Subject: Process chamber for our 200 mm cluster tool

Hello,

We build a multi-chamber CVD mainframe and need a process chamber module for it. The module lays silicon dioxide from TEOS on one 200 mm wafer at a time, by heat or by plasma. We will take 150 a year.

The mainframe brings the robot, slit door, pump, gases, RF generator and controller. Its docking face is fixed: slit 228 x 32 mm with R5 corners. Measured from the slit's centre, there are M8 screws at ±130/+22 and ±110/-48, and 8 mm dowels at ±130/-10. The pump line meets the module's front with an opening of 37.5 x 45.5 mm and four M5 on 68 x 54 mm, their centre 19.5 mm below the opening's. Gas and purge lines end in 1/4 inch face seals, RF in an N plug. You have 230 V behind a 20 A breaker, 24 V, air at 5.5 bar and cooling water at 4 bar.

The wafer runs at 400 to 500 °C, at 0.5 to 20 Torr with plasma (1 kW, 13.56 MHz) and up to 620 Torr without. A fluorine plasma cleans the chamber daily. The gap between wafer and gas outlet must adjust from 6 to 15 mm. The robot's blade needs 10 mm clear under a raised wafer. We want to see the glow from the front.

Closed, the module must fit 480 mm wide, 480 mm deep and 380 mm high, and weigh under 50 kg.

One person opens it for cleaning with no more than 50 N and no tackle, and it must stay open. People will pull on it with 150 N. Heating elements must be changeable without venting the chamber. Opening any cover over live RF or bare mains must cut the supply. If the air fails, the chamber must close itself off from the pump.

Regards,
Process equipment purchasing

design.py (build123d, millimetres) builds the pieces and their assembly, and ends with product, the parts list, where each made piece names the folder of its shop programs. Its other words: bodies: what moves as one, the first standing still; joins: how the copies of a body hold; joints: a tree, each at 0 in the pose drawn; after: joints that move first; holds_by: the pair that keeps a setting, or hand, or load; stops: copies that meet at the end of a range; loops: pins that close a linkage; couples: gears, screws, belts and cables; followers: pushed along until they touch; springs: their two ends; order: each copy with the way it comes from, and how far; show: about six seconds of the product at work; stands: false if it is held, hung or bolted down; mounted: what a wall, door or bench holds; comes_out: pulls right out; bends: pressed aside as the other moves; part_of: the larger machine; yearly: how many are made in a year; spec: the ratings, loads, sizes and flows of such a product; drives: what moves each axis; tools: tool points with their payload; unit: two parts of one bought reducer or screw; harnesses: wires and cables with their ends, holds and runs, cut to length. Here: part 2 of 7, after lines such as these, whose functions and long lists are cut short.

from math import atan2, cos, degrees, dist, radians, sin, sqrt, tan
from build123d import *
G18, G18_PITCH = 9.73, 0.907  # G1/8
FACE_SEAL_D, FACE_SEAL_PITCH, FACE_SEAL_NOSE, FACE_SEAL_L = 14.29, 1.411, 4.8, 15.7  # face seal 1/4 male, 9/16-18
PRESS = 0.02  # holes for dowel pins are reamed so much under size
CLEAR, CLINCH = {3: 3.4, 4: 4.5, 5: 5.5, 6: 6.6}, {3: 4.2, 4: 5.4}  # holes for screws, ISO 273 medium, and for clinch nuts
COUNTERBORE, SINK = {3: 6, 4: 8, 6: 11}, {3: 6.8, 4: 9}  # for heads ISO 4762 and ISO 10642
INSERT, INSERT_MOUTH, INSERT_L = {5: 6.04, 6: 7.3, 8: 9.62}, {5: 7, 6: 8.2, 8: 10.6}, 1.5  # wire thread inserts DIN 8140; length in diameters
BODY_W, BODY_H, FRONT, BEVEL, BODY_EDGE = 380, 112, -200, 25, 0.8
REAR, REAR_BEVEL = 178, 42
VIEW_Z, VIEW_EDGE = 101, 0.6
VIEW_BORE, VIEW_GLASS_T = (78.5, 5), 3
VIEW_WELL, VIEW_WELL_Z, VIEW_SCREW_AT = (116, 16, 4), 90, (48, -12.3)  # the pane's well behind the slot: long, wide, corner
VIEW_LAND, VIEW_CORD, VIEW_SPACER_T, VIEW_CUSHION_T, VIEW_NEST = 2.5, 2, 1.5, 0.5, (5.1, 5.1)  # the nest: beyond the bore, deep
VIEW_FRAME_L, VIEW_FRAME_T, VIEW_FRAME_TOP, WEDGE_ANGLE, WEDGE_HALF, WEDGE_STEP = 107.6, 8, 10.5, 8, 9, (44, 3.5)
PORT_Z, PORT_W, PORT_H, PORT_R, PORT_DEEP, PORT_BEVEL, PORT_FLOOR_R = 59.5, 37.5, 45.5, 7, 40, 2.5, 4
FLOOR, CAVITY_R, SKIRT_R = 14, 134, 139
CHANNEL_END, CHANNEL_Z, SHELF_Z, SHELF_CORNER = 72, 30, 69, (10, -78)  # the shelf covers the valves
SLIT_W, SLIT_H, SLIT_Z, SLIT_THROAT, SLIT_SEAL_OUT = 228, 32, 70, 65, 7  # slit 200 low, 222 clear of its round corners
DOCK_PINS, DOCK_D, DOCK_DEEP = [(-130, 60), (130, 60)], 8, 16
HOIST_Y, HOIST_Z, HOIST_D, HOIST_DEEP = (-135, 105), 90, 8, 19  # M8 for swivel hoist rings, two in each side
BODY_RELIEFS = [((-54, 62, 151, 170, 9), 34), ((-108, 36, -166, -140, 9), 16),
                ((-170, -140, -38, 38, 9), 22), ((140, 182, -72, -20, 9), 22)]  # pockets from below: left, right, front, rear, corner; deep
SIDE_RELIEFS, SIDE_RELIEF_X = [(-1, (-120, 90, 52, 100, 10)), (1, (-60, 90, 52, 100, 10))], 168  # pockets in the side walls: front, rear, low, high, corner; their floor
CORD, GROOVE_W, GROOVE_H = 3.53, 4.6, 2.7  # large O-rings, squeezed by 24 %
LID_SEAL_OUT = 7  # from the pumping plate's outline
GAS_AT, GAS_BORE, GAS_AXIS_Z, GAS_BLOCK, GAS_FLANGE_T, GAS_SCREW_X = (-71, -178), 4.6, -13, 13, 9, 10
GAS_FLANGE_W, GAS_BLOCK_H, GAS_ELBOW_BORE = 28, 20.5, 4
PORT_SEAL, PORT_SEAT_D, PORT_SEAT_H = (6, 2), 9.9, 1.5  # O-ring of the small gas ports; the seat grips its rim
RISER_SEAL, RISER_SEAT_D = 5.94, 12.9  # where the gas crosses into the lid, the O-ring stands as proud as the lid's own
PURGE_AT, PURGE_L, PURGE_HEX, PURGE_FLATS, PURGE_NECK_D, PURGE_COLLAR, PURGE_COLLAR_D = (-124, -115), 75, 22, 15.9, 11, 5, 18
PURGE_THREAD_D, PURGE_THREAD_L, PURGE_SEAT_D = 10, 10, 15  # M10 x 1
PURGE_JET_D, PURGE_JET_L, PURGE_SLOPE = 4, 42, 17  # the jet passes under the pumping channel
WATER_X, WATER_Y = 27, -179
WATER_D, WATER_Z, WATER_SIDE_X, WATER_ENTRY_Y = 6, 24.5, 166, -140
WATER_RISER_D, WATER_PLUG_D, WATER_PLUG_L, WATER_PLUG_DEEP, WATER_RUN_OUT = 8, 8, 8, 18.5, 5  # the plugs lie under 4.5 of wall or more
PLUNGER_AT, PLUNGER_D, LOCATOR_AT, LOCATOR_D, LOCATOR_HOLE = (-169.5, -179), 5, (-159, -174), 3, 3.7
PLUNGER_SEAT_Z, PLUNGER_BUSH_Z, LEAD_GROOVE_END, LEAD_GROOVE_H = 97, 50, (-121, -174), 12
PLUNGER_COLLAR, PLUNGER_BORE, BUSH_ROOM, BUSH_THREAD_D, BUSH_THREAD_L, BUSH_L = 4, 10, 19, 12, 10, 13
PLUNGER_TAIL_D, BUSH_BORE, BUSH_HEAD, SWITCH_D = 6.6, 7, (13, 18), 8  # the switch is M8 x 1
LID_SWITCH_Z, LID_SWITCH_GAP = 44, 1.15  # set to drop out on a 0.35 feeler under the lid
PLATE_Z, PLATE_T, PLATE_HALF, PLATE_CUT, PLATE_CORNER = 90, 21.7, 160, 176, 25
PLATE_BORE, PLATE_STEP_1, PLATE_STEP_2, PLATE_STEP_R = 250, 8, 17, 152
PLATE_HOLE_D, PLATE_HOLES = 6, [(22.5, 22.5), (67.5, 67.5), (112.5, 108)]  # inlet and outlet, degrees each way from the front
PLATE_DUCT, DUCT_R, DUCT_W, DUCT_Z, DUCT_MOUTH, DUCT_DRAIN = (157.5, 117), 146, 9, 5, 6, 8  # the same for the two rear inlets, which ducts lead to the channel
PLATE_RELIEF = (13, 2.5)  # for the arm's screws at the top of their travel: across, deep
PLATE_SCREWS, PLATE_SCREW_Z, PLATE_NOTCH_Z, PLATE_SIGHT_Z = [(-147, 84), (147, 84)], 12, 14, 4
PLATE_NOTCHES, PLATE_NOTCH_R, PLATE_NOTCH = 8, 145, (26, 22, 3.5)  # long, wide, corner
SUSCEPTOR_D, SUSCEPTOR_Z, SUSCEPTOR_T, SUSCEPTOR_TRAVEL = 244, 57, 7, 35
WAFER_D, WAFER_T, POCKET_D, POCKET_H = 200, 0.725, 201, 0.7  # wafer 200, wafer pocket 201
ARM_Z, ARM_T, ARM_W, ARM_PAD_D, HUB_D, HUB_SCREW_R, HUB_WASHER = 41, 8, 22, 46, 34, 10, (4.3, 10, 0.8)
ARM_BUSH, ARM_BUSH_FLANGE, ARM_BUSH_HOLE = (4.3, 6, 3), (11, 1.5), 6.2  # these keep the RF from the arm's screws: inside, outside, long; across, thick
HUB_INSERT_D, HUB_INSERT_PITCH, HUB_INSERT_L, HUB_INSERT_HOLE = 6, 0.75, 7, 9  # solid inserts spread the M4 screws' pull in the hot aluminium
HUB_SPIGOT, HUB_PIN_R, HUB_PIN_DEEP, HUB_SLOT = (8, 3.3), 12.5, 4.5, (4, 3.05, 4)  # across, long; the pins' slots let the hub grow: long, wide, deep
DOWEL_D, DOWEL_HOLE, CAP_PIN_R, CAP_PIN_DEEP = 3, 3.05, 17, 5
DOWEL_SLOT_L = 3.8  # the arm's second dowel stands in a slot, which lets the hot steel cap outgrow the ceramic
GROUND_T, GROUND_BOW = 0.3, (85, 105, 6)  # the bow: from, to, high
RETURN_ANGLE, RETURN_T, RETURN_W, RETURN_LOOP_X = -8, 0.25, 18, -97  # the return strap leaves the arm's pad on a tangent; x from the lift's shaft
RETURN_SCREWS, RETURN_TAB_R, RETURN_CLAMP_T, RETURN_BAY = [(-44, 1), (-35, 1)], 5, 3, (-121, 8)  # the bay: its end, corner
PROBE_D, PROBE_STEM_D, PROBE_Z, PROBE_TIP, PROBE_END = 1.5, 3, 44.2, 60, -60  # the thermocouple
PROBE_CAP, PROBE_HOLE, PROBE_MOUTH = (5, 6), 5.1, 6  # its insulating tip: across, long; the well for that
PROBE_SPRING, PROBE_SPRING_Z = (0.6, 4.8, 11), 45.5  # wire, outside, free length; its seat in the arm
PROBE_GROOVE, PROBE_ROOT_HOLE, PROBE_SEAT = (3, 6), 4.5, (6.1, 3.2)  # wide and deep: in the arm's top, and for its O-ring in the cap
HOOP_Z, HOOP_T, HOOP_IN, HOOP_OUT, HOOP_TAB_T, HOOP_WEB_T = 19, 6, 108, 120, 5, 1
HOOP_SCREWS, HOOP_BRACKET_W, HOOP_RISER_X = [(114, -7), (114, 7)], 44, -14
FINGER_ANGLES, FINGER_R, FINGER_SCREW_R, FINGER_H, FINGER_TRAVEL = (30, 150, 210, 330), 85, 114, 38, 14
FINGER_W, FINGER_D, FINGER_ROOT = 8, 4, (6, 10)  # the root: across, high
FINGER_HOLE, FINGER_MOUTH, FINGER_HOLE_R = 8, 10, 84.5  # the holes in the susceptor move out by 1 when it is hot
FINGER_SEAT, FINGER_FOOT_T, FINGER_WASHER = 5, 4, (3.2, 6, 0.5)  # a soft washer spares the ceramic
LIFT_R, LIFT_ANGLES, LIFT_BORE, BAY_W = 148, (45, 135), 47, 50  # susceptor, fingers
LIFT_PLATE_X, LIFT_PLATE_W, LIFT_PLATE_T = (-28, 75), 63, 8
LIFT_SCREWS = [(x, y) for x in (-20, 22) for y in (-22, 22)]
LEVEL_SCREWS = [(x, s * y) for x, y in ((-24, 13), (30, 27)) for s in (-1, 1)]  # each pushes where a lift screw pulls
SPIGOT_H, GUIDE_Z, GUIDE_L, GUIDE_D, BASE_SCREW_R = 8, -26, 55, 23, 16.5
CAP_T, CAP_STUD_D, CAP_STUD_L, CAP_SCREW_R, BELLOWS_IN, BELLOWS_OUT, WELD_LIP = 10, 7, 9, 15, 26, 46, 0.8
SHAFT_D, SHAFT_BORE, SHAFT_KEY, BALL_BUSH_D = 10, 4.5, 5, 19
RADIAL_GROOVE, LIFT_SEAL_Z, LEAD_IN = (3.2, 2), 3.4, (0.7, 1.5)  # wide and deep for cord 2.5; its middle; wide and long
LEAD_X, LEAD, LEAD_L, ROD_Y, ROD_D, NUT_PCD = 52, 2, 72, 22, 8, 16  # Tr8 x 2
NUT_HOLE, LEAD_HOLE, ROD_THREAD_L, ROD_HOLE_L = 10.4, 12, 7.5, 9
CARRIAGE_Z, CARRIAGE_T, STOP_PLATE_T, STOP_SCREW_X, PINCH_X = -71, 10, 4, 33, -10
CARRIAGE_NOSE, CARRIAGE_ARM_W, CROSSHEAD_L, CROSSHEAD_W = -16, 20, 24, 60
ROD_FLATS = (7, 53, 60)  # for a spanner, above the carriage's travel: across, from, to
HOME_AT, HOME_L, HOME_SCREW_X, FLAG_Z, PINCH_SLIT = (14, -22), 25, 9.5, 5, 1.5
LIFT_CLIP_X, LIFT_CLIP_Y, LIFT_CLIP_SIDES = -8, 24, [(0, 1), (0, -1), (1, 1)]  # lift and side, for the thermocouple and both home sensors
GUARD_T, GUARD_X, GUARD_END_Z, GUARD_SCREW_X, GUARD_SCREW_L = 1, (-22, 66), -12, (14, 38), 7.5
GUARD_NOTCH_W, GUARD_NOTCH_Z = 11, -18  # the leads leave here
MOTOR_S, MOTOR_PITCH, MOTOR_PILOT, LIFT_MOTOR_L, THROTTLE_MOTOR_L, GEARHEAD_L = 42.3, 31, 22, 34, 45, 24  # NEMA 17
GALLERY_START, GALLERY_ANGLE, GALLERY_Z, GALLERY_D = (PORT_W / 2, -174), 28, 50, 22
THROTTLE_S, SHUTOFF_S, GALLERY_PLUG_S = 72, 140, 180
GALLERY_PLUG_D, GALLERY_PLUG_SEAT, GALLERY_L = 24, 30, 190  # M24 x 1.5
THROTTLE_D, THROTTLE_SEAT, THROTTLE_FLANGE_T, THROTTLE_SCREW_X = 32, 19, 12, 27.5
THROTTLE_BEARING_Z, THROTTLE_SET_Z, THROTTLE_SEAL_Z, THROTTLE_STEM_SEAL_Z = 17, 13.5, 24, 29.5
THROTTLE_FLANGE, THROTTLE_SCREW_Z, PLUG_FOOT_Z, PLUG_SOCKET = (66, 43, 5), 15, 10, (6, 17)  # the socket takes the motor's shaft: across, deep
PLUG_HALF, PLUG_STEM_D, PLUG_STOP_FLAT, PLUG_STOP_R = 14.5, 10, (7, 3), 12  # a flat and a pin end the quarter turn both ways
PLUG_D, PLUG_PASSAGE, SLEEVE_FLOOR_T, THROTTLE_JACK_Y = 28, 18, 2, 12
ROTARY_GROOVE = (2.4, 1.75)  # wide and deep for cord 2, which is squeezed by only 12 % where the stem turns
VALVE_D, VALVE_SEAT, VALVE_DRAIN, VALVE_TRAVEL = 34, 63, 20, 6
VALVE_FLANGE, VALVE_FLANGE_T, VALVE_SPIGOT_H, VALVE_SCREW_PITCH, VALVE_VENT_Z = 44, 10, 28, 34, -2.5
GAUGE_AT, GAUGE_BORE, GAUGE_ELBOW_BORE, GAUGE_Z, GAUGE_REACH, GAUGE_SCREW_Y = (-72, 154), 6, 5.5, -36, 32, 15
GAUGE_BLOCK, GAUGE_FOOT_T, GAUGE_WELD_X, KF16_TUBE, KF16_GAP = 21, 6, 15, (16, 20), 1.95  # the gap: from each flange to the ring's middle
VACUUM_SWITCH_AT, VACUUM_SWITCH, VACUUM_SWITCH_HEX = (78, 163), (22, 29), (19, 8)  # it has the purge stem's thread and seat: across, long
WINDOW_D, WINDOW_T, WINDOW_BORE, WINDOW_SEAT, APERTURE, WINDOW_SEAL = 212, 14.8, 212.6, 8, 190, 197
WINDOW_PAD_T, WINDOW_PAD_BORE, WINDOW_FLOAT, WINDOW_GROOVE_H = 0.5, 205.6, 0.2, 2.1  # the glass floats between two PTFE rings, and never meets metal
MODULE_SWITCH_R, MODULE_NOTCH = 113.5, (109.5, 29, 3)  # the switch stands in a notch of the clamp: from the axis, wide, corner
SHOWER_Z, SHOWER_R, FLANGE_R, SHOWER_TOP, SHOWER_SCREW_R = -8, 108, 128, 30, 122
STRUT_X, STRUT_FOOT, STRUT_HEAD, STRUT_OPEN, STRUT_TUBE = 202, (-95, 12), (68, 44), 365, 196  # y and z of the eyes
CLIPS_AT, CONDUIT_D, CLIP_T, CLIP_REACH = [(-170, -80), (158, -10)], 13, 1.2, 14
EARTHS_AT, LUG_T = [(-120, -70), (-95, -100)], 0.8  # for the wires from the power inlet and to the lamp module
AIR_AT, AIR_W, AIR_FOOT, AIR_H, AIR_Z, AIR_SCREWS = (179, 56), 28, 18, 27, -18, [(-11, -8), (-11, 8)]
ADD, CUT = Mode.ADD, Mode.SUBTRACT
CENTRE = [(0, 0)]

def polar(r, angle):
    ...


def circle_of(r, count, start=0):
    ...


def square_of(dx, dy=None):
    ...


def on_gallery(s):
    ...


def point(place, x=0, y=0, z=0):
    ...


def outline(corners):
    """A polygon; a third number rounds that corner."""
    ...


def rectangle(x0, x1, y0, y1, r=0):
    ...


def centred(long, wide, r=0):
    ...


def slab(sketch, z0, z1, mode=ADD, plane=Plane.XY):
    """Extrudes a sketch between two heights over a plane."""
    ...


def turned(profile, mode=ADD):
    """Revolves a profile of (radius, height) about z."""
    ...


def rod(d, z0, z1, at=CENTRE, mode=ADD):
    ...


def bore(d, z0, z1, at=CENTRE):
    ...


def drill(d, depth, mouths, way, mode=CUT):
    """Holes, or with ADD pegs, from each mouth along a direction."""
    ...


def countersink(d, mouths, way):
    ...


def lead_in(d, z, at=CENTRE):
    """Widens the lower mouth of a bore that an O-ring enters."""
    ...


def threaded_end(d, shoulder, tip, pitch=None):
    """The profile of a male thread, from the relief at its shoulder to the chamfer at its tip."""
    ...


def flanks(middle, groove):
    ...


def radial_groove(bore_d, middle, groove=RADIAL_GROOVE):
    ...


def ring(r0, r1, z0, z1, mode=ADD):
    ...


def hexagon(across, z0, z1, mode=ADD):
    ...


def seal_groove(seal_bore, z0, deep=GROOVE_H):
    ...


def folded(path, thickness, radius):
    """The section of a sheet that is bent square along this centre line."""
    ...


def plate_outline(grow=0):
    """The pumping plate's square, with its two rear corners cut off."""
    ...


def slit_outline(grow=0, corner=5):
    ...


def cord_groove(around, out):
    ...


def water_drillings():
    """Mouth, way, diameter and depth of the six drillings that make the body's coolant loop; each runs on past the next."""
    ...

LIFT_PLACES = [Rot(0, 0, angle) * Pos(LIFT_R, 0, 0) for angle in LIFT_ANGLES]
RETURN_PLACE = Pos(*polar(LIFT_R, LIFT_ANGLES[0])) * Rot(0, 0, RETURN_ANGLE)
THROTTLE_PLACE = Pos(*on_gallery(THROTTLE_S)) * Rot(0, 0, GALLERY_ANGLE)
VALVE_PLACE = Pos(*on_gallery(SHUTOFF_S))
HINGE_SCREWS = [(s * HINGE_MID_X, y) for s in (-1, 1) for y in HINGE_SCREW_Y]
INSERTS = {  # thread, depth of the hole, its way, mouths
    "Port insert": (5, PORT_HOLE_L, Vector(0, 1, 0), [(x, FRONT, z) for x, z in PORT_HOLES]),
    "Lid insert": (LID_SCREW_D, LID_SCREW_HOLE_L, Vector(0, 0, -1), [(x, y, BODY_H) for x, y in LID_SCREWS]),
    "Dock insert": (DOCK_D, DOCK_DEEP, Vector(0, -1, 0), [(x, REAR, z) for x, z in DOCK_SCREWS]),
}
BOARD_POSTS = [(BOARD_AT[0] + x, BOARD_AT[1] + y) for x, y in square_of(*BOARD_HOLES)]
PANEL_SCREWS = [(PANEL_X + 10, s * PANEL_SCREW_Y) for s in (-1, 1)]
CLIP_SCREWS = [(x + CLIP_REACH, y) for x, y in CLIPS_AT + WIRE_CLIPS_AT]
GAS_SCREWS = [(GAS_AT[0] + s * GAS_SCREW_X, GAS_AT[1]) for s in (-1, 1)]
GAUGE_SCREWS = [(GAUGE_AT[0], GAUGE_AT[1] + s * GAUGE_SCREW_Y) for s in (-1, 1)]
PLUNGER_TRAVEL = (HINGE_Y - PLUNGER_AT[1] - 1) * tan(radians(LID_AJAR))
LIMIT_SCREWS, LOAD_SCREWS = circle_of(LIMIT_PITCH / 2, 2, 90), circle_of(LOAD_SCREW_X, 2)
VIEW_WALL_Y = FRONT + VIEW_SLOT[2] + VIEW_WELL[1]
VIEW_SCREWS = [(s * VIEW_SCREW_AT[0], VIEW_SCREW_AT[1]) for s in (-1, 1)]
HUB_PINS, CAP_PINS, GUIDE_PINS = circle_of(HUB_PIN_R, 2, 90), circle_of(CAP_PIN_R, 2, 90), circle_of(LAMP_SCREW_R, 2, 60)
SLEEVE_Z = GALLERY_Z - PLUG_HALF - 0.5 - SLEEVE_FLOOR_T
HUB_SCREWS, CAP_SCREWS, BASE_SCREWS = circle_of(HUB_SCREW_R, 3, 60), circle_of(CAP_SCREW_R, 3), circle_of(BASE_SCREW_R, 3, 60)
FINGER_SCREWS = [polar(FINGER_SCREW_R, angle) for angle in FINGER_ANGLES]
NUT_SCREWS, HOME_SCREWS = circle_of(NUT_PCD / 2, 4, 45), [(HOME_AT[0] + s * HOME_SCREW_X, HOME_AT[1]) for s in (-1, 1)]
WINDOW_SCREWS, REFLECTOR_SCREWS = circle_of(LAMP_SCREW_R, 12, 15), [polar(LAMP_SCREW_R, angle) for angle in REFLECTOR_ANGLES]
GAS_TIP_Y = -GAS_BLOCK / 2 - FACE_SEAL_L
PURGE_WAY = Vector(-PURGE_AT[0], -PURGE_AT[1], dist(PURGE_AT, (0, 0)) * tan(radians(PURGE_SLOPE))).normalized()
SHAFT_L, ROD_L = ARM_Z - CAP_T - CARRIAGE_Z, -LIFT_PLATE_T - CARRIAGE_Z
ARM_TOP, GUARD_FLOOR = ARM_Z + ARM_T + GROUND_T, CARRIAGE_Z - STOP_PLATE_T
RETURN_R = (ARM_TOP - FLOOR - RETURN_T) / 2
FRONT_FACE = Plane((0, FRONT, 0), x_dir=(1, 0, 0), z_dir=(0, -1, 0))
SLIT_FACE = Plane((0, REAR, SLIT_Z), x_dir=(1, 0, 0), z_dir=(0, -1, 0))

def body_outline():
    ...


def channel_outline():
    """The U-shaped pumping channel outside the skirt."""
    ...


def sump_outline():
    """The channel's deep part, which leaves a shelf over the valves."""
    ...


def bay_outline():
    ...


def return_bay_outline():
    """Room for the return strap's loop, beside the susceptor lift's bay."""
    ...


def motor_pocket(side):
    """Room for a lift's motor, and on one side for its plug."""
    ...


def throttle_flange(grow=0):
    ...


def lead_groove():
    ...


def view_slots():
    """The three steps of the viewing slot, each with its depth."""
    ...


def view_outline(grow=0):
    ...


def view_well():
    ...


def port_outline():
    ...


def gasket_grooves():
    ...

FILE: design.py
def make_body():
    with BuildPart() as body:
        slab(body_outline(), 0, BODY_H)
        chamfer(body.edges().filter_by(Plane.XY), BODY_EDGE)
        # Viewing slot
        for slot, deep in view_slots():
            slab(slot, -deep, 0, CUT, FRONT_FACE)
        for face in body.faces().filter_by(Plane.XZ).sort_by(Axis.Y)[:2]:
            chamfer(face.inner_wires()[0].edges(), VIEW_EDGE)
        # The pane's well opens upward, outside the lid seal
        slab(view_well(), VIEW_WELL_Z, BODY_H, CUT)
        bore(3, VIEW_WELL_Z - 9, VIEW_WELL_Z, [(x, VIEW_WALL_Y + y) for x, y in VIEW_SCREWS])
        # Exhaust port with its bevelled mouth and rounded floor
        slab(port_outline(), -PORT_DEEP, 0, CUT, FRONT_FACE)
        chamfer(body.faces().sort_by(Axis.Y)[0].inner_wires().sort_by(Axis.Z)[0].edges(), PORT_BEVEL)
        fillet(body.faces().sort_by_distance((0, FRONT + PORT_DEEP, PORT_Z))[0].edges(), PORT_FLOOR_R)
        # The threads that are undone at each service take wire inserts
        for d, deep, way, mouths in INSERTS.values():
            drill(INSERT[d], deep, mouths, way)
            countersink(INSERT_MOUTH[d], mouths, way)
        # Seat of the pumping plate, lid seal, RF gaskets, cavity, window and pumping channel
        slab(plate_outline(0.5), PLATE_Z, BODY_H, CUT)
        slab(cord_groove(plate_outline, LID_SEAL_OUT), BODY_H - GROOVE_H, BODY_H, CUT)
        slab(gasket_grooves(), BODY_H - GROOVE_H, BODY_H, CUT)
        turned([(0, 0), (WINDOW_BORE / 2, 0), (WINDOW_BORE / 2, WINDOW_SEAT), (APERTURE / 2, WINDOW_SEAT),
                (APERTURE / 2, FLOOR), (CAVITY_R, FLOOR), (CAVITY_R, PLATE_Z), (0, PLATE_Z)], CUT)
        seal_groove(WINDOW_SEAL, WINDOW_SEAT, WINDOW_GROOVE_H)
        slab(channel_outline(), SHELF_Z, PLATE_Z, CUT)
        slab(sump_outline(), CHANNEL_Z, SHELF_Z, CUT)
        # Wafer slit and the face for the mainframe, whose door shuts the slit
        slab(slit_outline(), 0, SLIT_THROAT, CUT, SLIT_FACE)
        slab(slit_outline(corner=8), SLIT_THROAT, REAR - CHANNEL_END, CUT, SLIT_FACE)
        slab(cord_groove(slit_outline, SLIT_SEAL_OUT), 0, GROOVE_H, CUT, SLIT_FACE)
        drill(DOCK_D, DOCK_DEEP, [(x, REAR, z) for x, z in DOCK_PINS], (0, -1, 0))
        for pocket, deep in BODY_RELIEFS:
            slab(rectangle(*pocket), 0, deep, CUT)
        for s, pocket in SIDE_RELIEFS:
            slab(rectangle(*pocket), *sorted((s * SIDE_RELIEF_X, s * BODY_W / 2)), CUT, Plane.YZ)
        # Exhaust gallery, the seat of its M24 x 1.5 plug and the bores of its two valves
        along = Vector(*polar(1, GALLERY_ANGLE))
        mouth = Vector(*on_gallery(GALLERY_PLUG_S), GALLERY_Z)
        drill(GALLERY_D, GALLERY_L, [mouth], -along)
        drill(GALLERY_PLUG_D, 17, [mouth], -along)
        drill(GALLERY_PLUG_SEAT, GALLERY_PLUG_SEAT, [mouth], along)
        slab(THROTTLE_PLACE * throttle_flange(1), 0, THROTTLE_SEAT, CUT)
        bore(THROTTLE_D, THROTTLE_SEAT, GALLERY_Z + PLUG_HALF + 0.5, [on_gallery(THROTTLE_S)])
        lead_in(THROTTLE_D, THROTTLE_SEAT, [on_gallery(THROTTLE_S)])
        bore(4, THROTTLE_SEAT, THROTTLE_SEAT + 11, [point(THROTTLE_PLACE, s * THROTTLE_SCREW_X) for s in (-1, 1)])
        bore(VALVE_D, 0, VALVE_SEAT, [on_gallery(SHUTOFF_S)])
        lead_in(VALVE_D, 0, [on_gallery(SHUTOFF_S)])
        bore(VALVE_DRAIN, VALVE_SEAT, SHELF_Z, [on_gallery(SHUTOFF_S)])
        # Bays, bores and motor pockets of the lifts
        for place, side in zip(LIFT_PLACES, (-1, 1)):
            slab(place * bay_outline(), FLOOR, PLATE_Z, CUT)
            bore(LIFT_BORE, 0, FLOOR, [point(place)])
            lead_in(LIFT_BORE, 0, [point(place)])
            slab(place * motor_pocket(side), 0, LIFT_MOTOR_L + 2, CUT)
        slab(return_bay_outline(), FLOOR, PLATE_Z, CUT)
        bore(4, FLOOR - 9, FLOOR, [point(RETURN_PLACE, *at) for at in RETURN_SCREWS])
        # Coolant loop
        for start, way, d, length in water_drillings():
            drill(d, length, [start], way)
            drill(WATER_PLUG_D, WATER_RUN_OUT + WATER_PLUG_DEEP, [start - way * WATER_RUN_OUT], way)
        bore(G18, 0, 10, [(s * WATER_X, WATER_Y) for s in (-1, 1)])
        bore(WATER_RISER_D, 10, WATER_Z + 5, [(s * WATER_X, WATER_Y) for s in (-1, 1)])
        # Process gas riser, purge inlet, and the ports of manometer and vacuum switch
        bore(GAS_BORE, 0, BODY_H, [GAS_AT])
        bore(RISER_SEAT_D, BODY_H - GROOVE_H, BODY_H, [GAS_AT])
        for d, top in ((PURGE_SEAT_D, PORT_SEAT_H), (PURGE_THREAD_D, PURGE_THREAD_L + 3)):
            bore(d, 0, top, [PURGE_AT, VACUUM_SWITCH_AT])
        bore(GAS_BORE, 0, FLOOR + 6, [PURGE_AT])
        drill(PURGE_JET_D, PURGE_JET_L, [(*PURGE_AT, FLOOR + 2)], PURGE_WAY)
        bore(GAUGE_BORE, 0, SLIT_Z, [GAUGE_AT, VACUUM_SWITCH_AT])
        # Lid switch, the groove for its lead and the hole for the lid's pin
        for d, top in ((BUSH_ROOM, PLUNGER_BUSH_Z), (BUSH_THREAD_D, PLUNGER_BUSH_Z + BUSH_THREAD_L + 3), (PLUNGER_BORE, PLUNGER_SEAT_Z), (PLUNGER_D, BODY_H)):
            bore(d, 0, top, [PLUNGER_AT])
        slab(lead_groove(), 0, LEAD_GROOVE_H, CUT)
        bore(LOCATOR_HOLE, BODY_H - 5, BODY_H, [LOCATOR_AT])
        # Tapped holes
        lift_screws = [point(place, *at) for place in LIFT_PLACES for at in LIFT_SCREWS]
        valve_screws = [point(VALVE_PLACE, *at) for at in square_of(VALVE_SCREW_PITCH)]
        air_screws = [point(Pos(*AIR_AT), *at) for at in AIR_SCREWS]
        bore(4, 0, 10.5, WINDOW_SCREWS + lift_screws + air_screws + PANEL_SCREWS + CLIP_SCREWS + GAUGE_SCREWS + EARTHS_AT)
        bore(4, 0, 12.5, valve_screws)
        bore(3, 0, 9, BOARD_POSTS + GAS_SCREWS + [(-MODULE_SWITCH_R, y) for _, y in LIMIT_SCREWS])
        bore(4, PLATE_Z - 11, PLATE_Z, PLATE_SCREWS)
        bore(6, BODY_H - 14.5, BODY_H, HINGE_SCREWS)
        for s in (-1, 1):
            drill(6, 13.5, [(s * BODY_W / 2, *STRUT_FOOT)], (-s, 0, 0))
            drill(HOIST_D, HOIST_DEEP, [(s * BODY_W / 2, y, HOIST_Z) for y in HOIST_Y], (-s, 0, 0))
    return body.part


def make_view_window():
    with BuildPart() as pane:
        slab(view_outline(VIEW_NEST[0] - 0.2), 0, VIEW_GLASS_T)
    return pane.part


def make_view_cushion():
    with BuildPart() as cushion:
        slab(view_outline(VIEW_NEST[0] - 0.2) - view_outline(1.25), 0, VIEW_CUSHION_T)
    return cushion.part


def make_view_spacer():  # backs the O-ring against the vacuum, and keeps the pane off the wall
    with BuildPart() as spacer:
        slab(view_outline(VIEW_LAND) - view_outline(), 0, VIEW_SPACER_T)
    return spacer.part


def on_slope(z):
    """y and z on the face between the view frame and its wedge."""
    return (z * tan(radians(WEDGE_ANGLE)) - VIEW_FRAME_T, z)


def make_view_frame():  # origin on the well's rear wall, in the line of sight
    low, half = VIEW_WELL_Z - VIEW_Z, VIEW_FRAME_L / 2
    with BuildPart() as frame:
        slab(outline([on_slope(low), (0, low), (0, VIEW_FRAME_TOP), on_slope(VIEW_FRAME_TOP)]), -half, half, plane=Plane.YZ)
        slab(view_outline(VIEW_NEST[0]), 0, VIEW_NEST[1], CUT, Plane.XZ)
        slab(view_outline(1.25), 0, VIEW_WELL[1], CUT, Plane.XZ)
    return frame.part


def make_view_wedge():  # two screws draw it down, and it presses the frame against the wall
    half, front, (step_x, step_z) = VIEW_FRAME_L / 2, -VIEW_WELL[1], WEDGE_STEP
    with BuildPart() as wedge:
        slab(outline([(front, -WEDGE_HALF), on_slope(-WEDGE_HALF), on_slope(WEDGE_HALF), (front, WEDGE_HALF)]), -half, half, plane=Plane.YZ)
        slab(view_outline(1.25), 0, VIEW_WELL[1], CUT, Plane.XZ)
        for x0, x1 in ((-half, -step_x), (step_x, half)):
            slab(rectangle(x0, x1, front, 0), step_z, WEDGE_HALF, CUT)
        bore(CLEAR[3], -WEDGE_HALF, step_z, VIEW_SCREWS)
    return wedge.part


def face_seal_male():
    """Face seal 1/4 male, 9/16-18; the bead's tip lies at z = 0 and the thread above it."""
    nose, crest = 6.1, FACE_SEAL_D / 2
    with BuildPart() as end:
        turned([(0, 0.4), (nose, 0.4), (nose, FACE_SEAL_NOSE), (crest, FACE_SEAL_NOSE + 1), (crest, FACE_SEAL_L - 3.3),
                (nose, FACE_SEAL_L - 2.3), (nose, FACE_SEAL_L), (0, FACE_SEAL_L)])
        with Locations((0, 0, 0.8)):
            Torus(7.85 / 2, 0.8)
    return end.part


def make_gas_elbow():
    with BuildPart() as elbow:
        slab(centred(GAS_FLANGE_W, GAS_BLOCK), -GAS_FLANGE_T, 0)
        slab(centred(GAS_BLOCK, GAS_BLOCK), -GAS_BLOCK_H, -GAS_FLANGE_T)
        add(Pos(0, GAS_TIP_Y, GAS_AXIS_Z) * Rot(-90, 0, 0) * face_seal_male())
        drill(GAS_BORE, GAS_BORE / 2 - GAS_TIP_Y, [(0, GAS_TIP_Y, GAS_AXIS_Z)], (0, 1, 0))
        bore(GAS_ELBOW_BORE, GAS_AXIS_Z, 0)
        bore(PORT_SEAT_D, -PORT_SEAT_H, 0)
        bore(CLEAR[3], -GAS_FLANGE_T, 0, [(-GAS_SCREW_X, 0), (GAS_SCREW_X, 0)])
    return elbow.part


def make_purge_stem():
    neck, r, collar = PURGE_HEX - PURGE_L, PURGE_NECK_D / 2, PURGE_COLLAR_D / 2
    with BuildPart() as stem:
        add(Pos(0, 0, -PURGE_L) * face_seal_male())
        hexagon(PURGE_FLATS, FACE_SEAL_L - PURGE_L, neck)
        turned([(0, neck), (r, neck), (r, -PURGE_COLLAR), (collar, -PURGE_COLLAR), (collar, 0), *threaded_end(PURGE_THREAD_D, 0, PURGE_THREAD_L, 1), (0, PURGE_THREAD_L)])
        bore(GAS_BORE, -PURGE_L, PURGE_THREAD_L)
    return stem.part


def kf16_flange(neck):
    """KF16 flange with its face at z = 0 and its tube above."""
    inside, outside = (d / 2 for d in KF16_TUBE)
    with BuildPart() as flange:
        turned([(inside, 2.5), (8.6, 2.5), (8.6, 0), (15, 0), (15, 3), (outside, 3 + (15 - outside) * tan(radians(15))), (outside, neck), (inside, neck)])
    return flange.part


def make_gauge_elbow():
    half, mouth = GAUGE_BLOCK / 2, [(GAUGE_WELD_X, 0, GAUGE_Z)]
    with BuildPart() as elbow:
        slab(rectangle(-half, half, -GAUGE_SCREW_Y - 5, GAUGE_SCREW_Y + 5), -GAUGE_FOOT_T, 0)
        slab(rectangle(-half, half, -half, half), GAUGE_Z - half, -GAUGE_FOOT_T)
        drill(KF16_TUBE[1], GAUGE_WELD_X - half, mouth, (-1, 0, 0), ADD)
        drill(KF16_TUBE[0], GAUGE_WELD_X + 4, mouth, (-1, 0, 0))
        bore(GAUGE_ELBOW_BORE, GAUGE_Z, 0)
        bore(PORT_SEAT_D, -PORT_SEAT_H, 0)
        bore(CLEAR[4], -GAUGE_FOOT_T, 0, [(0, -GAUGE_SCREW_Y), (0, GAUGE_SCREW_Y)])
    return elbow.part


def make_gauge_flange():  # butt-welded to the elbow's stub
    return kf16_flange(GAUGE_REACH - GAUGE_WELD_X)


def make_lid_plunger():
    """Origin at the collar's top; its tail comes into the switch's range when the lid is shut."""
    top, r, stem, collar = BODY_H - PLUNGER_SEAT_Z + PLUNGER_TRAVEL, PLUNGER_D / 2 - 0.04, PLUNGER_TAIL_D / 2, PLUNGER_BORE / 2 - 0.2
    tail = LID_SWITCH_Z + LID_SWITCH_GAP + PLUNGER_TRAVEL - PLUNGER_SEAT_Z
    with BuildPart() as plunger:
        turned([(0, tail), (stem - 0.5, tail), (stem, tail + 0.5), (stem, -PLUNGER_COLLAR), (collar, -PLUNGER_COLLAR), (collar, 0), (r, 0), (r, top, 1.5), (0, top)])
    return plunger.part


def make_plunger_bush():  # M12 x 1 outside, M8 x 1 inside; of PEEK, so that the plunger is the only metal before the switch's face
    (across, head), nose = BUSH_HEAD, PLUNGER_BORE / 2 - 0.1
    with BuildPart() as bush:
        hexagon(across, -head, 0)
        turned([(0, 0), *threaded_end(BUSH_THREAD_D, 0, BUSH_THREAD_L, 1), (nose, BUSH_THREAD_L + 1), (nose, BUSH_L), (0, BUSH_L)])
        bore(SWITCH_D, -head, LID_SWITCH_Z - PLUNGER_BUSH_Z + 2)
        bore(BUSH_BORE, -head, BUSH_L)
    return bush.part


# Process kit

def plate_notches():
    with BuildSketch() as notches:
        with PolarLocations(PLATE_NOTCH_R, PLATE_NOTCHES, 180 / PLATE_NOTCHES):
            RectangleRounded(*PLATE_NOTCH)
    return notches.sketch


def plate_sight():
    """The cut-out that leaves the viewing slot a line of sight."""
    return rectangle(-VIEW_BORE[0] / 2, VIEW_BORE[0] / 2, -PLATE_HALF - 10, -100)


def pumping_holes():
    """Mouth, way and depth of the holes that slant down and outward into the channel."""
    holes = []
    for inlet, outlet in PLATE_HOLES:
        for s in (-1, 1):
            start = Vector(*polar(SKIRT_R - 1, s * inlet - 90), PLATE_STEP_1 + 2.5)
            way = Vector(*polar(SKIRT_R + 10, s * outlet - 90), 0) - start
            holes.append((start - way * 0.35, way.normalized(), 1.7 * way.length))
    return holes


def duct_line(side):
    """Radius and angle at the mouth, the bend and the drain of a rear duct."""
    inlet, outlet = (side * angle - 90 for angle in PLATE_DUCT)
    return [(SKIRT_R - DUCT_MOUTH, inlet), (DUCT_R, inlet), (DUCT_R, outlet)]


def plate_ducts():
    """The channel ends beside the slit; these ducts, which the ceramic ring covers, pump the rear of the wafer."""
    with BuildSketch() as ducts:
        for side in (-1, 1):
            _, (r, inlet), (_, outlet) = duct_line(side)
            with BuildLine(mode=Mode.PRIVATE):
                arc = CenterArc((0, 0), r, min(inlet, outlet), abs(outlet - inlet))
            SlotArc(arc, DUCT_W)
    return ducts.sketch


def make_pumping_plate():
    """Eight inlets stand evenly round the wafer."""
    with BuildPart() as plate:
        slab(plate_outline(), 0, PLATE_T)
        turned([(0, 0), (PLATE_BORE / 2, 0), (PLATE_BORE / 2, PLATE_STEP_1), (SKIRT_R, PLATE_STEP_1), (SKIRT_R, PLATE_STEP_2),
                (PLATE_STEP_R, PLATE_STEP_2), (PLATE_STEP_R, PLATE_T), (0, PLATE_T)], CUT)
        slab(plate_notches(), PLATE_NOTCH_Z, PLATE_T, CUT)
        slab(plate_sight(), PLATE_SIGHT_Z, PLATE_T, CUT)
        for mouth, way, depth in pumping_holes():
            drill(PLATE_HOLE_D, depth, [mouth], way)
        slab(plate_ducts(), DUCT_Z, PLATE_T, CUT)
        for (mouth, angle), (bend, _), drain in map(duct_line, (-1, 1)):
            slab(Rot(0, 0, angle) * rectangle(mouth, bend, -DUCT_MOUTH / 2, DUCT_MOUTH / 2), PLATE_STEP_1, PLATE_T, CUT)
            bore(DUCT_DRAIN, 0, DUCT_Z, [polar(*drain)])
        bore(PLATE_RELIEF[0], 0, PLATE_RELIEF[1], [point(LIFT_PLACES[0], *at) for at in CAP_SCREWS])
        bore(CLEAR[4], 0, PLATE_T, PLATE_SCREWS)
        bore(COUNTERBORE[4], PLATE_SCREW_Z, PLATE_T, PLATE_SCREWS)
    return plate.part


def make_ceramic_ring():
    low, top = BODY_H + SHOWER_Z - PLATE_Z - PLATE_STEP_2, PLATE_T - PLATE_STEP_2
    with BuildPart() as shield:
        turned([(SHOWER_R + 2, low), (SKIRT_R - 0.5, low), (SKIRT_R - 0.5, 0), (PLATE_STEP_R - 0.5, 0), (PLATE_STEP_R - 0.5, top),
                (SHOWER_R + 3, top), (SHOWER_R + 2, top - 1)])
    return shield.part


def make_susceptor():
    """A spigot centres the hub on the arm, and two pins clock it."""
    hub, r, (spigot, spigot_l) = ARM_TOP - SUSCEPTOR_Z, SUSCEPTOR_D / 2, HUB_SPIGOT
    fingers = [(*polar(FINGER_HOLE_R, a - LIFT_ANGLES[0]), 0) for a in FINGER_ANGLES]
    with BuildPart() as disc:
        turned([(0, hub), (HUB_D / 2, hub), (HUB_D / 2, 0, 1), (r, 0), (r, SUSCEPTOR_T, 1), (POCKET_D / 2, SUSCEPTOR_T),
                (POCKET_D / 2, SUSCEPTOR_T - POCKET_H), (0, SUSCEPTOR_T - POCKET_H)])
        rod(spigot, hub - spigot_l, hub)
        bore(FINGER_HOLE, 0, SUSCEPTOR_T, fingers)
        countersink(FINGER_MOUTH, fingers, (0, 0, 1))
        bore(HUB_INSERT_D, hub, hub + HUB_INSERT_HOLE, HUB_SCREWS)
        bore(DOWEL_D - PRESS, hub, hub + HUB_PIN_DEEP, HUB_PINS)
        bore(PROBE_HOLE, hub - spigot_l, PROBE_TIP - SUSCEPTOR_Z)  # thermocouple well
        countersink(PROBE_MOUTH, [(0, 0, hub - spigot_l)], (0, 0, 1))
    return disc.part


def arm_outline(wide):
    """A beam between a pad under the susceptor's hub and a pad on the bellows cap."""
    with BuildSketch() as plan:
        Circle(HUB_D / 2)
        add(rectangle(0, LIFT_R, -wide / 2, wide / 2))
        with Locations((LIFT_R, 0)):
            Circle(ARM_PAD_D / 2)
        fillet([v for v in plan.vertices() if abs(v.Y) > 1], 8)
    return plan.sketch


def at_root(spots):
    return [(LIFT_R + x, y) for x, y in spots]


def arm_holes():
    """Diameter and places of the holes for the hub's screws and for the bushes at the root."""
    return [(CLEAR[4], HUB_SCREWS), (ARM_BUSH_HOLE, at_root(CAP_SCREWS))]


def arm_grooves():
    """The thermocouple lies in a groove that faces away from the lamps, and that the ground strap covers; two slots take the hub's pins."""
    (wide, deep), (long, slot, slot_deep) = PROBE_GROOVE, HUB_SLOT
    slab(rectangle(-wide / 2, LIFT_R, -wide / 2, wide / 2, 1), ARM_T - deep, ARM_T + 1, CUT)
    for at in HUB_PINS:
        slab(Pos(*at) * centred(slot, long, 1), ARM_T - slot_deep, ARM_T + 1, CUT)


def make_susceptor_arm():
    """Alumina keeps the susceptor's heat and RF from the bellows; the floor of the spigot's socket seats the thermocouple's spring."""
    slot, hole = at_root(CAP_PINS)
    with BuildPart() as arm:
        slab(arm_outline(ARM_W), 0, ARM_T)
        arm_grooves()
        bore(HUB_SPIGOT[0] + 0.1, PROBE_SPRING_Z - ARM_Z, ARM_T)
        for d, spots in [*arm_holes(), (DOWEL_HOLE, [hole]), (PROBE_ROOT_HOLE, at_root(CENTRE))]:
            bore(d, 0, ARM_T, spots)
        with BuildSketch():
            with Locations(slot):
                SlotOverall(DOWEL_SLOT_L, DOWEL_HOLE, rotation=90)
        extrude(amount=ARM_T, mode=CUT)
    return arm.part


def make_ground_strap():
    """Leads the RF from the susceptor to the return strap over the arm's whole width; thin, it carries little heat, and the bow takes up its growth."""
    half, (start, stop, high), rim = GROUND_T / 2, GROUND_BOW, ARM_PAD_D / 2 + 1
    path = [(-rim, half), (start, half), (start, high - half), (stop, high - half), (stop, half), (LIFT_R + rim, half)]
    with BuildPart() as strap:
        slab(folded(path, GROUND_T, 1), -rim, rim, plane=Plane.XZ)
        slab(arm_outline(ARM_W), 0, high, Mode.INTERSECT)
        for d, spots in [*arm_holes(), (CLEAR[3], HUB_PINS), (HUB_SPIGOT[0] + 1, CENTRE)]:
            bore(d, 0, GROUND_T, spots)
    return strap.part


def return_foot():
    """The return strap's foot and its clamp; their screws stand beside the loop, where a key reaches them from above."""
    (left, y), (right, _), r, rim = *RETURN_SCREWS, RETURN_TAB_R, ARM_PAD_D / 2
    with BuildSketch() as foot:
        add(outline([(left - r, y - r, r), (right + r, y - r, r), (right + r, rim), (left - r, rim)]))
        with Locations(*RETURN_SCREWS):
            Circle(CLEAR[4] / 2, mode=CUT)
    return foot.sketch


def make_return_strap():
    """A loop of foil that takes the RF past bellows and ball bush, from the ground strap's pad to the cavity's floor. Origin on that floor, on the lift's shaft."""
    rim, top = ARM_PAD_D / 2, ARM_TOP - FLOOR
    with BuildPart() as strap:
        with BuildSketch(Plane.XZ.offset(-rim)):
            with Locations((RETURN_LOOP_X, RETURN_R + RETURN_T)):
                Circle(RETURN_R + RETURN_T)
                Circle(RETURN_R, mode=CUT)
            add(rectangle(RETURN_LOOP_X, 0, -1, top + 1), mode=CUT)
            add(rectangle(RETURN_LOOP_X, RETURN_SCREWS[0][0], 0, RETURN_T))
            add(rectangle(RETURN_LOOP_X, 0, top, top + RETURN_T))
        extrude(amount=RETURN_W)
        slab(return_foot(), 0, RETURN_T)
        rod(ARM_PAD_D, top, top + RETURN_T)
        bore(ARM_BUSH_HOLE, top, top + RETURN_T, circle_of(CAP_SCREW_R, 3, LIFT_ANGLES[0] - RETURN_ANGLE))
    return strap.part


def make_return_clamp():
    with BuildPart() as clamp:
        slab(return_foot(), 0, RETURN_CLAMP_T)
    return clamp.part


def finger_seats():
    half = FINGER_W / 2 + 0.1
    return [Rot(0, 0, angle) * rectangle(HOOP_IN - 6, HOOP_OUT + 6, -half, half, 3.5) for angle in FINGER_ANGLES]


def make_finger_hoop():
    with BuildPart() as hoop:
        ring(HOOP_IN, HOOP_OUT, 0, HOOP_T)
        for seat in finger_seats():
            slab(seat, FINGER_SEAT, HOOP_T, CUT)
        bore(3, 0, HOOP_T, FINGER_SCREWS)
        screws = [point(Rot(0, 0, LIFT_ANGLES[1]), *at) for at in HOOP_SCREWS]
        bore(CLEAR[4], 0, HOOP_T, screws)
        countersink(SINK[4], screws, (0, 0, 1))
    return hoop.part


def make_hoop_bracket():
    """A pad on the bellows cap, and a riser beside the bellows that stays under the susceptor's rim."""
    inner, foot, half = HOOP_IN + 1 - LIFT_R, HOOP_Z + HOOP_T - ARM_Z, HOOP_BRACKET_W / 2
    with BuildPart() as bracket:
        slab(outline([(inner, -half, 4), (HOOP_RISER_X, -half), (HOOP_RISER_X, half), (inner, half, 4)]), foot, HOOP_WEB_T)
        bore(BELLOWS_OUT + 3, foot, 0)
        slab(outline([(-BELLOWS_OUT / 2, -half), (half, -half, half - 1), (half, half, half - 1), (-BELLOWS_OUT / 2, half)]), 0, HOOP_TAB_T)
        bore(CLEAR[4], 0, HOOP_TAB_T, CAP_SCREWS)
        bore(DOWEL_HOLE, 0, HOOP_TAB_T, CAP_PINS)
        bore(4, foot, foot + 9, [(x - LIFT_R, y) for x, y in HOOP_SCREWS])
    return bracket.part


def make_wafer_finger():
    half, r, (root, root_h) = FINGER_W / 2, FINGER_D / 2, FINGER_ROOT
    with BuildPart() as finger:
        slab(rectangle(-half, HOOP_OUT - 1 - FINGER_R, -half, half, 2), 0, FINGER_FOOT_T)
        turned([(0, FINGER_FOOT_T), (root / 2, FINGER_FOOT_T), (r, root_h), (r, FINGER_H, 0.8), (0, FINGER_H)])
        bore(CLEAR[3], 0, FINGER_FOOT_T, [(FINGER_SCREW_R - FINGER_R, 0)])
    return finger.part


def make_wafer():
    with BuildPart() as wafer:
        rod(WAFER_D, 0, WAFER_T)
        slab(outline([(0, WAFER_D / 2 - 1), (2, WAFER_D / 2 + 1), (-2, WAFER_D / 2 + 1)]), 0, WAFER_T, CUT)
    return wafer.part


# Lifts

def make_lift_plate():
    with BuildPart() as plate:
        slab(rectangle(*LIFT_PLATE_X, -LIFT_PLATE_W / 2, LIFT_PLATE_W / 2, 6), -LIFT_PLATE_T, 0)
        bore(GUIDE_D, -LIFT_PLATE_T, 0)
        bore(MOTOR_PILOT + 0.1, -LIFT_PLATE_T, 0, [(LEAD_X, 0)])
        bore(CLEAR[4], -LIFT_PLATE_T, 0, LIFT_SCREWS)
        bore(CLEAR[3], -LIFT_PLATE_T, 0, BASE_SCREWS + [(LEAD_X + x, y) for x, y in square_of(MOTOR_PITCH)])
        bore(5, -LIFT_PLATE_T, 0, [(LEAD_X, -ROD_Y), (LEAD_X, ROD_Y), (STOP_SCREW_X, 0)])
        bore(4, -LIFT_PLATE_T, 0, LEVEL_SCREWS + [(LIFT_CLIP_X + CLIP_REACH, s * LIFT_CLIP_Y) for s in (-1, 1)])
        for s in (-1, 1):
            drill(3, GUARD_SCREW_L, [(x, s * LIFT_PLATE_W / 2, -LIFT_PLATE_T / 2) for x in GUARD_SCREW_X], (0, -s, 0))
    return plate.part

def make_bellows_base():
    """A spigot that seals in the floor, round a sleeve for the ball bush; a groove leaves a thin lip for the bellows' weld."""
    r, sleeve, seat, top = LIFT_BORE / 2 - 0.05, GUIDE_D / 2 - 0.03, BALL_BUSH_D / 2 + 0.02, GUIDE_Z + GUIDE_L
    with BuildPart() as base:
        turned([(seat, GUIDE_Z + 1), (seat + 0.3, GUIDE_Z), (sleeve - 0.3, GUIDE_Z), (sleeve, GUIDE_Z + 1), (sleeve, 0), (r, 0), (r, SPIGOT_H - 1.8),
                (BELLOWS_OUT / 2, SPIGOT_H - WELD_LIP), (BELLOWS_OUT / 2, SPIGOT_H), (sleeve, SPIGOT_H), (sleeve, top + 1), (8, top + 1), (8, top), (seat, top)])
        ring(BELLOWS_OUT / 2 - 1.5, r, SPIGOT_H - WELD_LIP - 1, SPIGOT_H - WELD_LIP, CUT)
        radial_groove(LIFT_BORE, LIFT_SEAL_Z)
        bore(3, 0, 5.7, BASE_SCREWS)
    return base.part


def make_lift_bellows():
    return make_sleeve(BELLOWS_IN, BELLOWS_OUT, ARM_Z - CAP_T - SPIGOT_H)


def make_blind_cap():
    """Closes the bellows of the finger lift; its M7 stud takes the shaft, and two dowels place what it carries."""
    r = BELLOWS_OUT / 2
    with BuildPart() as cap:
        turned([(0, CAP_T), (r, CAP_T), (r, 0), *threaded_end(CAP_STUD_D, 0, -CAP_STUD_L), (0, -CAP_STUD_L)])
        ring(r - 1.5, r, WELD_LIP, WELD_LIP + 1, CUT)
        bore(4, CAP_T - 7.3, CAP_T, CAP_SCREWS)
        bore(DOWEL_D - PRESS, CAP_T - CAP_PIN_DEEP, CAP_T, CAP_PINS)
    return cap.part


def make_bellows_cap():
    """The susceptor lift's cap; the thermocouple's stem passes through it in an O-ring, which the stem's clip keeps in its seat."""
    with BuildPart() as cap:
        add(make_blind_cap())
        bore(PROBE_STEM_D + 0.1, -CAP_STUD_L, CAP_T)
        bore(PROBE_SEAT[0], CAP_T - PROBE_SEAT[1], CAP_T)
    return cap.part


def make_lift_shaft():
    r = SHAFT_D / 2
    with BuildPart() as shaft:
        turned([(SHAFT_BORE / 2, 0), (r - 0.5, 0), (r, 0.5), (r, SHAFT_L - 1), (r - 0.4, SHAFT_L), (SHAFT_BORE / 2, SHAFT_L)])
        bore(CAP_STUD_D, SHAFT_L - CAP_STUD_L - 3, SHAFT_L)  # M7
        bore(SHAFT_KEY + 0.2, 0, SHAFT_KEY + 3)
        slab(outline(circle_of(SHAFT_KEY / sqrt(3), 6)), 0, SHAFT_KEY, CUT)  # socket for the key that screws it home
    return shaft.part


def make_guide_rod():
    r, (across, low, high) = ROD_D / 2 - 0.02, ROD_FLATS
    with BuildPart() as guide:
        turned([(0, 0), (r - 0.4, 0), (r, 1), (r, ROD_L), *threaded_end(5, ROD_L, ROD_L + ROD_THREAD_L), (0, ROD_L + ROD_THREAD_L)])
        bore(4, 0, ROD_HOLE_L)
        for s in (-1, 1):
            slab(Pos(0, s * (across + 2) / 2) * rectangle(-r, r, -1, 1), low, high, CUT)
    return guide.part


def make_carriage():
    (x, y), arm, head = HOME_AT, CARRIAGE_ARM_W / 2, CROSSHEAD_W / 2
    near, far = LEAD_X - CROSSHEAD_L / 2, LEAD_X + CROSSHEAD_L / 2
    with BuildPart() as carriage:
        slab(outline([(CARRIAGE_NOSE, -arm, 3), (near, -arm, 5), (near, -head, 5), (far, -head, 5),
                      (far, head, 5), (near, head, 5), (near, arm, 5), (CARRIAGE_NOSE, arm, 3)]), 0, CARRIAGE_T)
        slab(outline([(x - 7, 0), (x - 7, -arm), (x - 1, -arm, 5), (x - 1, y - 3), (x + 1, y - 3), (x + 1, -arm, 5), (x + 7, -arm), (x + 7, 0)]),
             FLAG_Z, CARRIAGE_T)  # flag of the home sensor
        bore(SHAFT_D, 0, CARRIAGE_T, [(0, 0), (LEAD_X, -ROD_Y), (LEAD_X, ROD_Y)])
        bore(NUT_HOLE, 0, CARRIAGE_T, [(LEAD_X, 0)])
        bore(3, 0, CARRIAGE_T, [(LEAD_X + dx, dy) for dx, dy in NUT_SCREWS])
        slab(rectangle(CARRIAGE_NOSE, 0, -PINCH_SLIT / 2, PINCH_SLIT / 2), 0, CARRIAGE_T, CUT)  # the pinch screw draws this slit shut
        drill(CLEAR[4], arm, [(PINCH_X, 0, CARRIAGE_T / 2)], (0, 1, 0))
        drill(4, arm, [(PINCH_X, 0, CARRIAGE_T / 2)], (0, -1, 0))
    return carriage.part


def make_stop_plate():
    rods, tail = [(LEAD_X, -ROD_Y, 0), (LEAD_X, ROD_Y, 0)], HOME_AT[0] - HOME_L / 2 - 2.5
    near, far, half, edge = LEAD_X - CROSSHEAD_L / 2, LEAD_X + CROSSHEAD_L / 2, ROD_Y + 7, HOME_AT[1] + 7
    with BuildPart() as plate:
        slab(outline([(tail, -half, 3), (far, -half, 5), (far, half, 5), (near, half, 5), (near, edge, 5), (tail, edge, 3)]), 0, STOP_PLATE_T)
        bore(LEAD_HOLE, 0, STOP_PLATE_T, [(LEAD_X, 0)])
        bore(CLEAR[4], 0, STOP_PLATE_T, rods)
        countersink(SINK[4], rods, (0, 0, 1))
        bore(3, 0, STOP_PLATE_T, HOME_SCREWS)
    return plate.part


def make_lift_guard():
    """A tray that keeps fingers from carriage and screw; the lamp module closes its inner end."""
    (inner, outer), side, floor = GUARD_X, (LIFT_PLATE_W + GUARD_T) / 2, GUARD_FLOOR - GUARD_T / 2
    end_wall, end_half = outer + GUARD_T / 2, LIFT_PLATE_W / 2 - 1.5
    with BuildPart() as guard:
        slab(folded([(-side, -0.5), (-side, floor), (side, floor), (side, -0.5)], GUARD_T, GUARD_T), inner, outer - 1.5, plane=Plane.YZ)
        slab(folded([(0, floor), (end_wall, floor), (end_wall, GUARD_END_Z)], GUARD_T, GUARD_T), -end_half, end_half, plane=Plane.XZ)
        fillet(guard.edges().filter_by(Axis.Y).group_by(Axis.Z)[-1], 2)
        notch = Pos(LIFT_CLIP_X, 0) * rectangle(-GUARD_NOTCH_W / 2, GUARD_NOTCH_W / 2, GUARD_NOTCH_Z, 10, 5)
        slab(notch, -LIFT_PLATE_W, LIFT_PLATE_W, CUT, Plane.XZ)
        drill(CLEAR[3], 2 * LIFT_PLATE_W, [(x, -LIFT_PLATE_W, -LIFT_PLATE_T / 2) for x in GUARD_SCREW_X], (0, 1, 0))
    return guard.part


# Exhaust valves

def make_throttle_plug():
    """Origin on the gallery's axis; the cross bore is open along x. The edges of the bore wipe the sleeve."""
    r, stem, foot, (flat, high) = PLUG_D / 2 - 0.05, PLUG_STEM_D / 2 + 0.005, PLUG_FOOT_Z - GALLERY_Z, PLUG_STOP_FLAT
    with BuildPart() as plug:
        turned([(0, foot), (stem - 0.5, foot), (stem, foot + 1), (stem, -PLUG_HALF), (r, -PLUG_HALF), (r, PLUG_HALF - 0.5), (r - 0.5, PLUG_HALF), (0, PLUG_HALF)])
        drill(PLUG_PASSAGE, PLUG_D, [(-PLUG_D / 2, 0, 0)], (1, 0, 0))
        slab(rectangle(-r, r, -r - 1, -flat), -PLUG_HALF, high - PLUG_HALF, CUT)
        bore(PLUG_SOCKET[0], foot, foot + PLUG_SOCKET[1])
        drill(3, PLUG_STEM_D, [(0, 0, THROTTLE_SET_Z - GALLERY_Z)], (0, -1, 0))
    return plug.part


def make_throttle_sleeve():
    """The plug runs in this PTFE cup, not in the body. The stop pin keys it, and it comes out with the plug."""
    r, top = THROTTLE_D / 2 - 0.03, GALLERY_Z + PLUG_HALF - SLEEVE_Z
    with BuildPart() as sleeve:
        turned([(0, 0), (r, 0), (r, top - 1), (r - 0.5, top), (PLUG_D / 2, top), (PLUG_D / 2, SLEEVE_FLOOR_T), (0, SLEEVE_FLOOR_T)])
        bore(PLUG_STEM_D + 1, 0, SLEEVE_FLOOR_T)
        bore(3.1, 0, SLEEVE_FLOOR_T, [polar(PLUG_STOP_R, -45)])
        drill(PLUG_PASSAGE, THROTTLE_D, [(-THROTTLE_D / 2, 0, GALLERY_Z - SLEEVE_Z)], (1, 0, 0))
    return sleeve.part


def make_throttle_bonnet():
    """The motor's pilot has play, so that the plug's socket lines the motor up before its screws are tightened."""
    low, top, r = THROTTLE_SEAT - THROTTLE_FLANGE_T, SLEEVE_Z, THROTTLE_D / 2 - 0.02
    pilot, seat, stem, shoulder = MOTOR_PILOT / 2 + 0.25, 9.495, PLUG_STEM_D / 2 + 0.1, THROTTLE_BEARING_Z + 5  # bearing 6800
    with BuildPart() as bonnet:
        slab(throttle_flange(), low, THROTTLE_SEAT)
        turned([(0, THROTTLE_SEAT), (r, THROTTLE_SEAT), (r, top - 1.5), (r - 0.6, top), (0, top)])
        radial_groove(THROTTLE_D, THROTTLE_SEAL_Z)
        turned([(0, low), (pilot, low), (pilot, THROTTLE_BEARING_Z - 1), (seat + 0.3, THROTTLE_BEARING_Z - 1), (seat, THROTTLE_BEARING_Z),
                (seat, shoulder), (8, shoulder), (8, shoulder + 1), (stem, shoulder + 1), (stem, top), (0, top)], CUT)
        bore(PLUG_STEM_D + 2 * ROTARY_GROOVE[1], *flanks(THROTTLE_STEM_SEAL_Z, ROTARY_GROOVE))
        bore(3 - PRESS, top - 5.5, top, [polar(PLUG_STOP_R, -45)])
        bore(CLEAR[4], low, THROTTLE_SEAT, [(-THROTTLE_SCREW_X, 0), (THROTTLE_SCREW_X, 0)])
        bore(4, low, THROTTLE_SEAT, [(s * THROTTLE_SCREW_X, s * THROTTLE_JACK_Y) for s in (-1, 1)])  # M4: here its own two screws jack it out
        bore(CLEAR[3], low, THROTTLE_SEAT, square_of(MOTOR_PITCH))
        bore(COUNTERBORE[3], THROTTLE_SCREW_Z, THROTTLE_SEAT, square_of(MOTOR_PITCH))
        drill(4, 22, [(0, 0, THROTTLE_SET_Z)], (0, -1, 0))  # way for the set screw
    return bonnet.part


def valve_flange():
    return centred(VALVE_FLANGE, VALVE_FLANGE, 4)
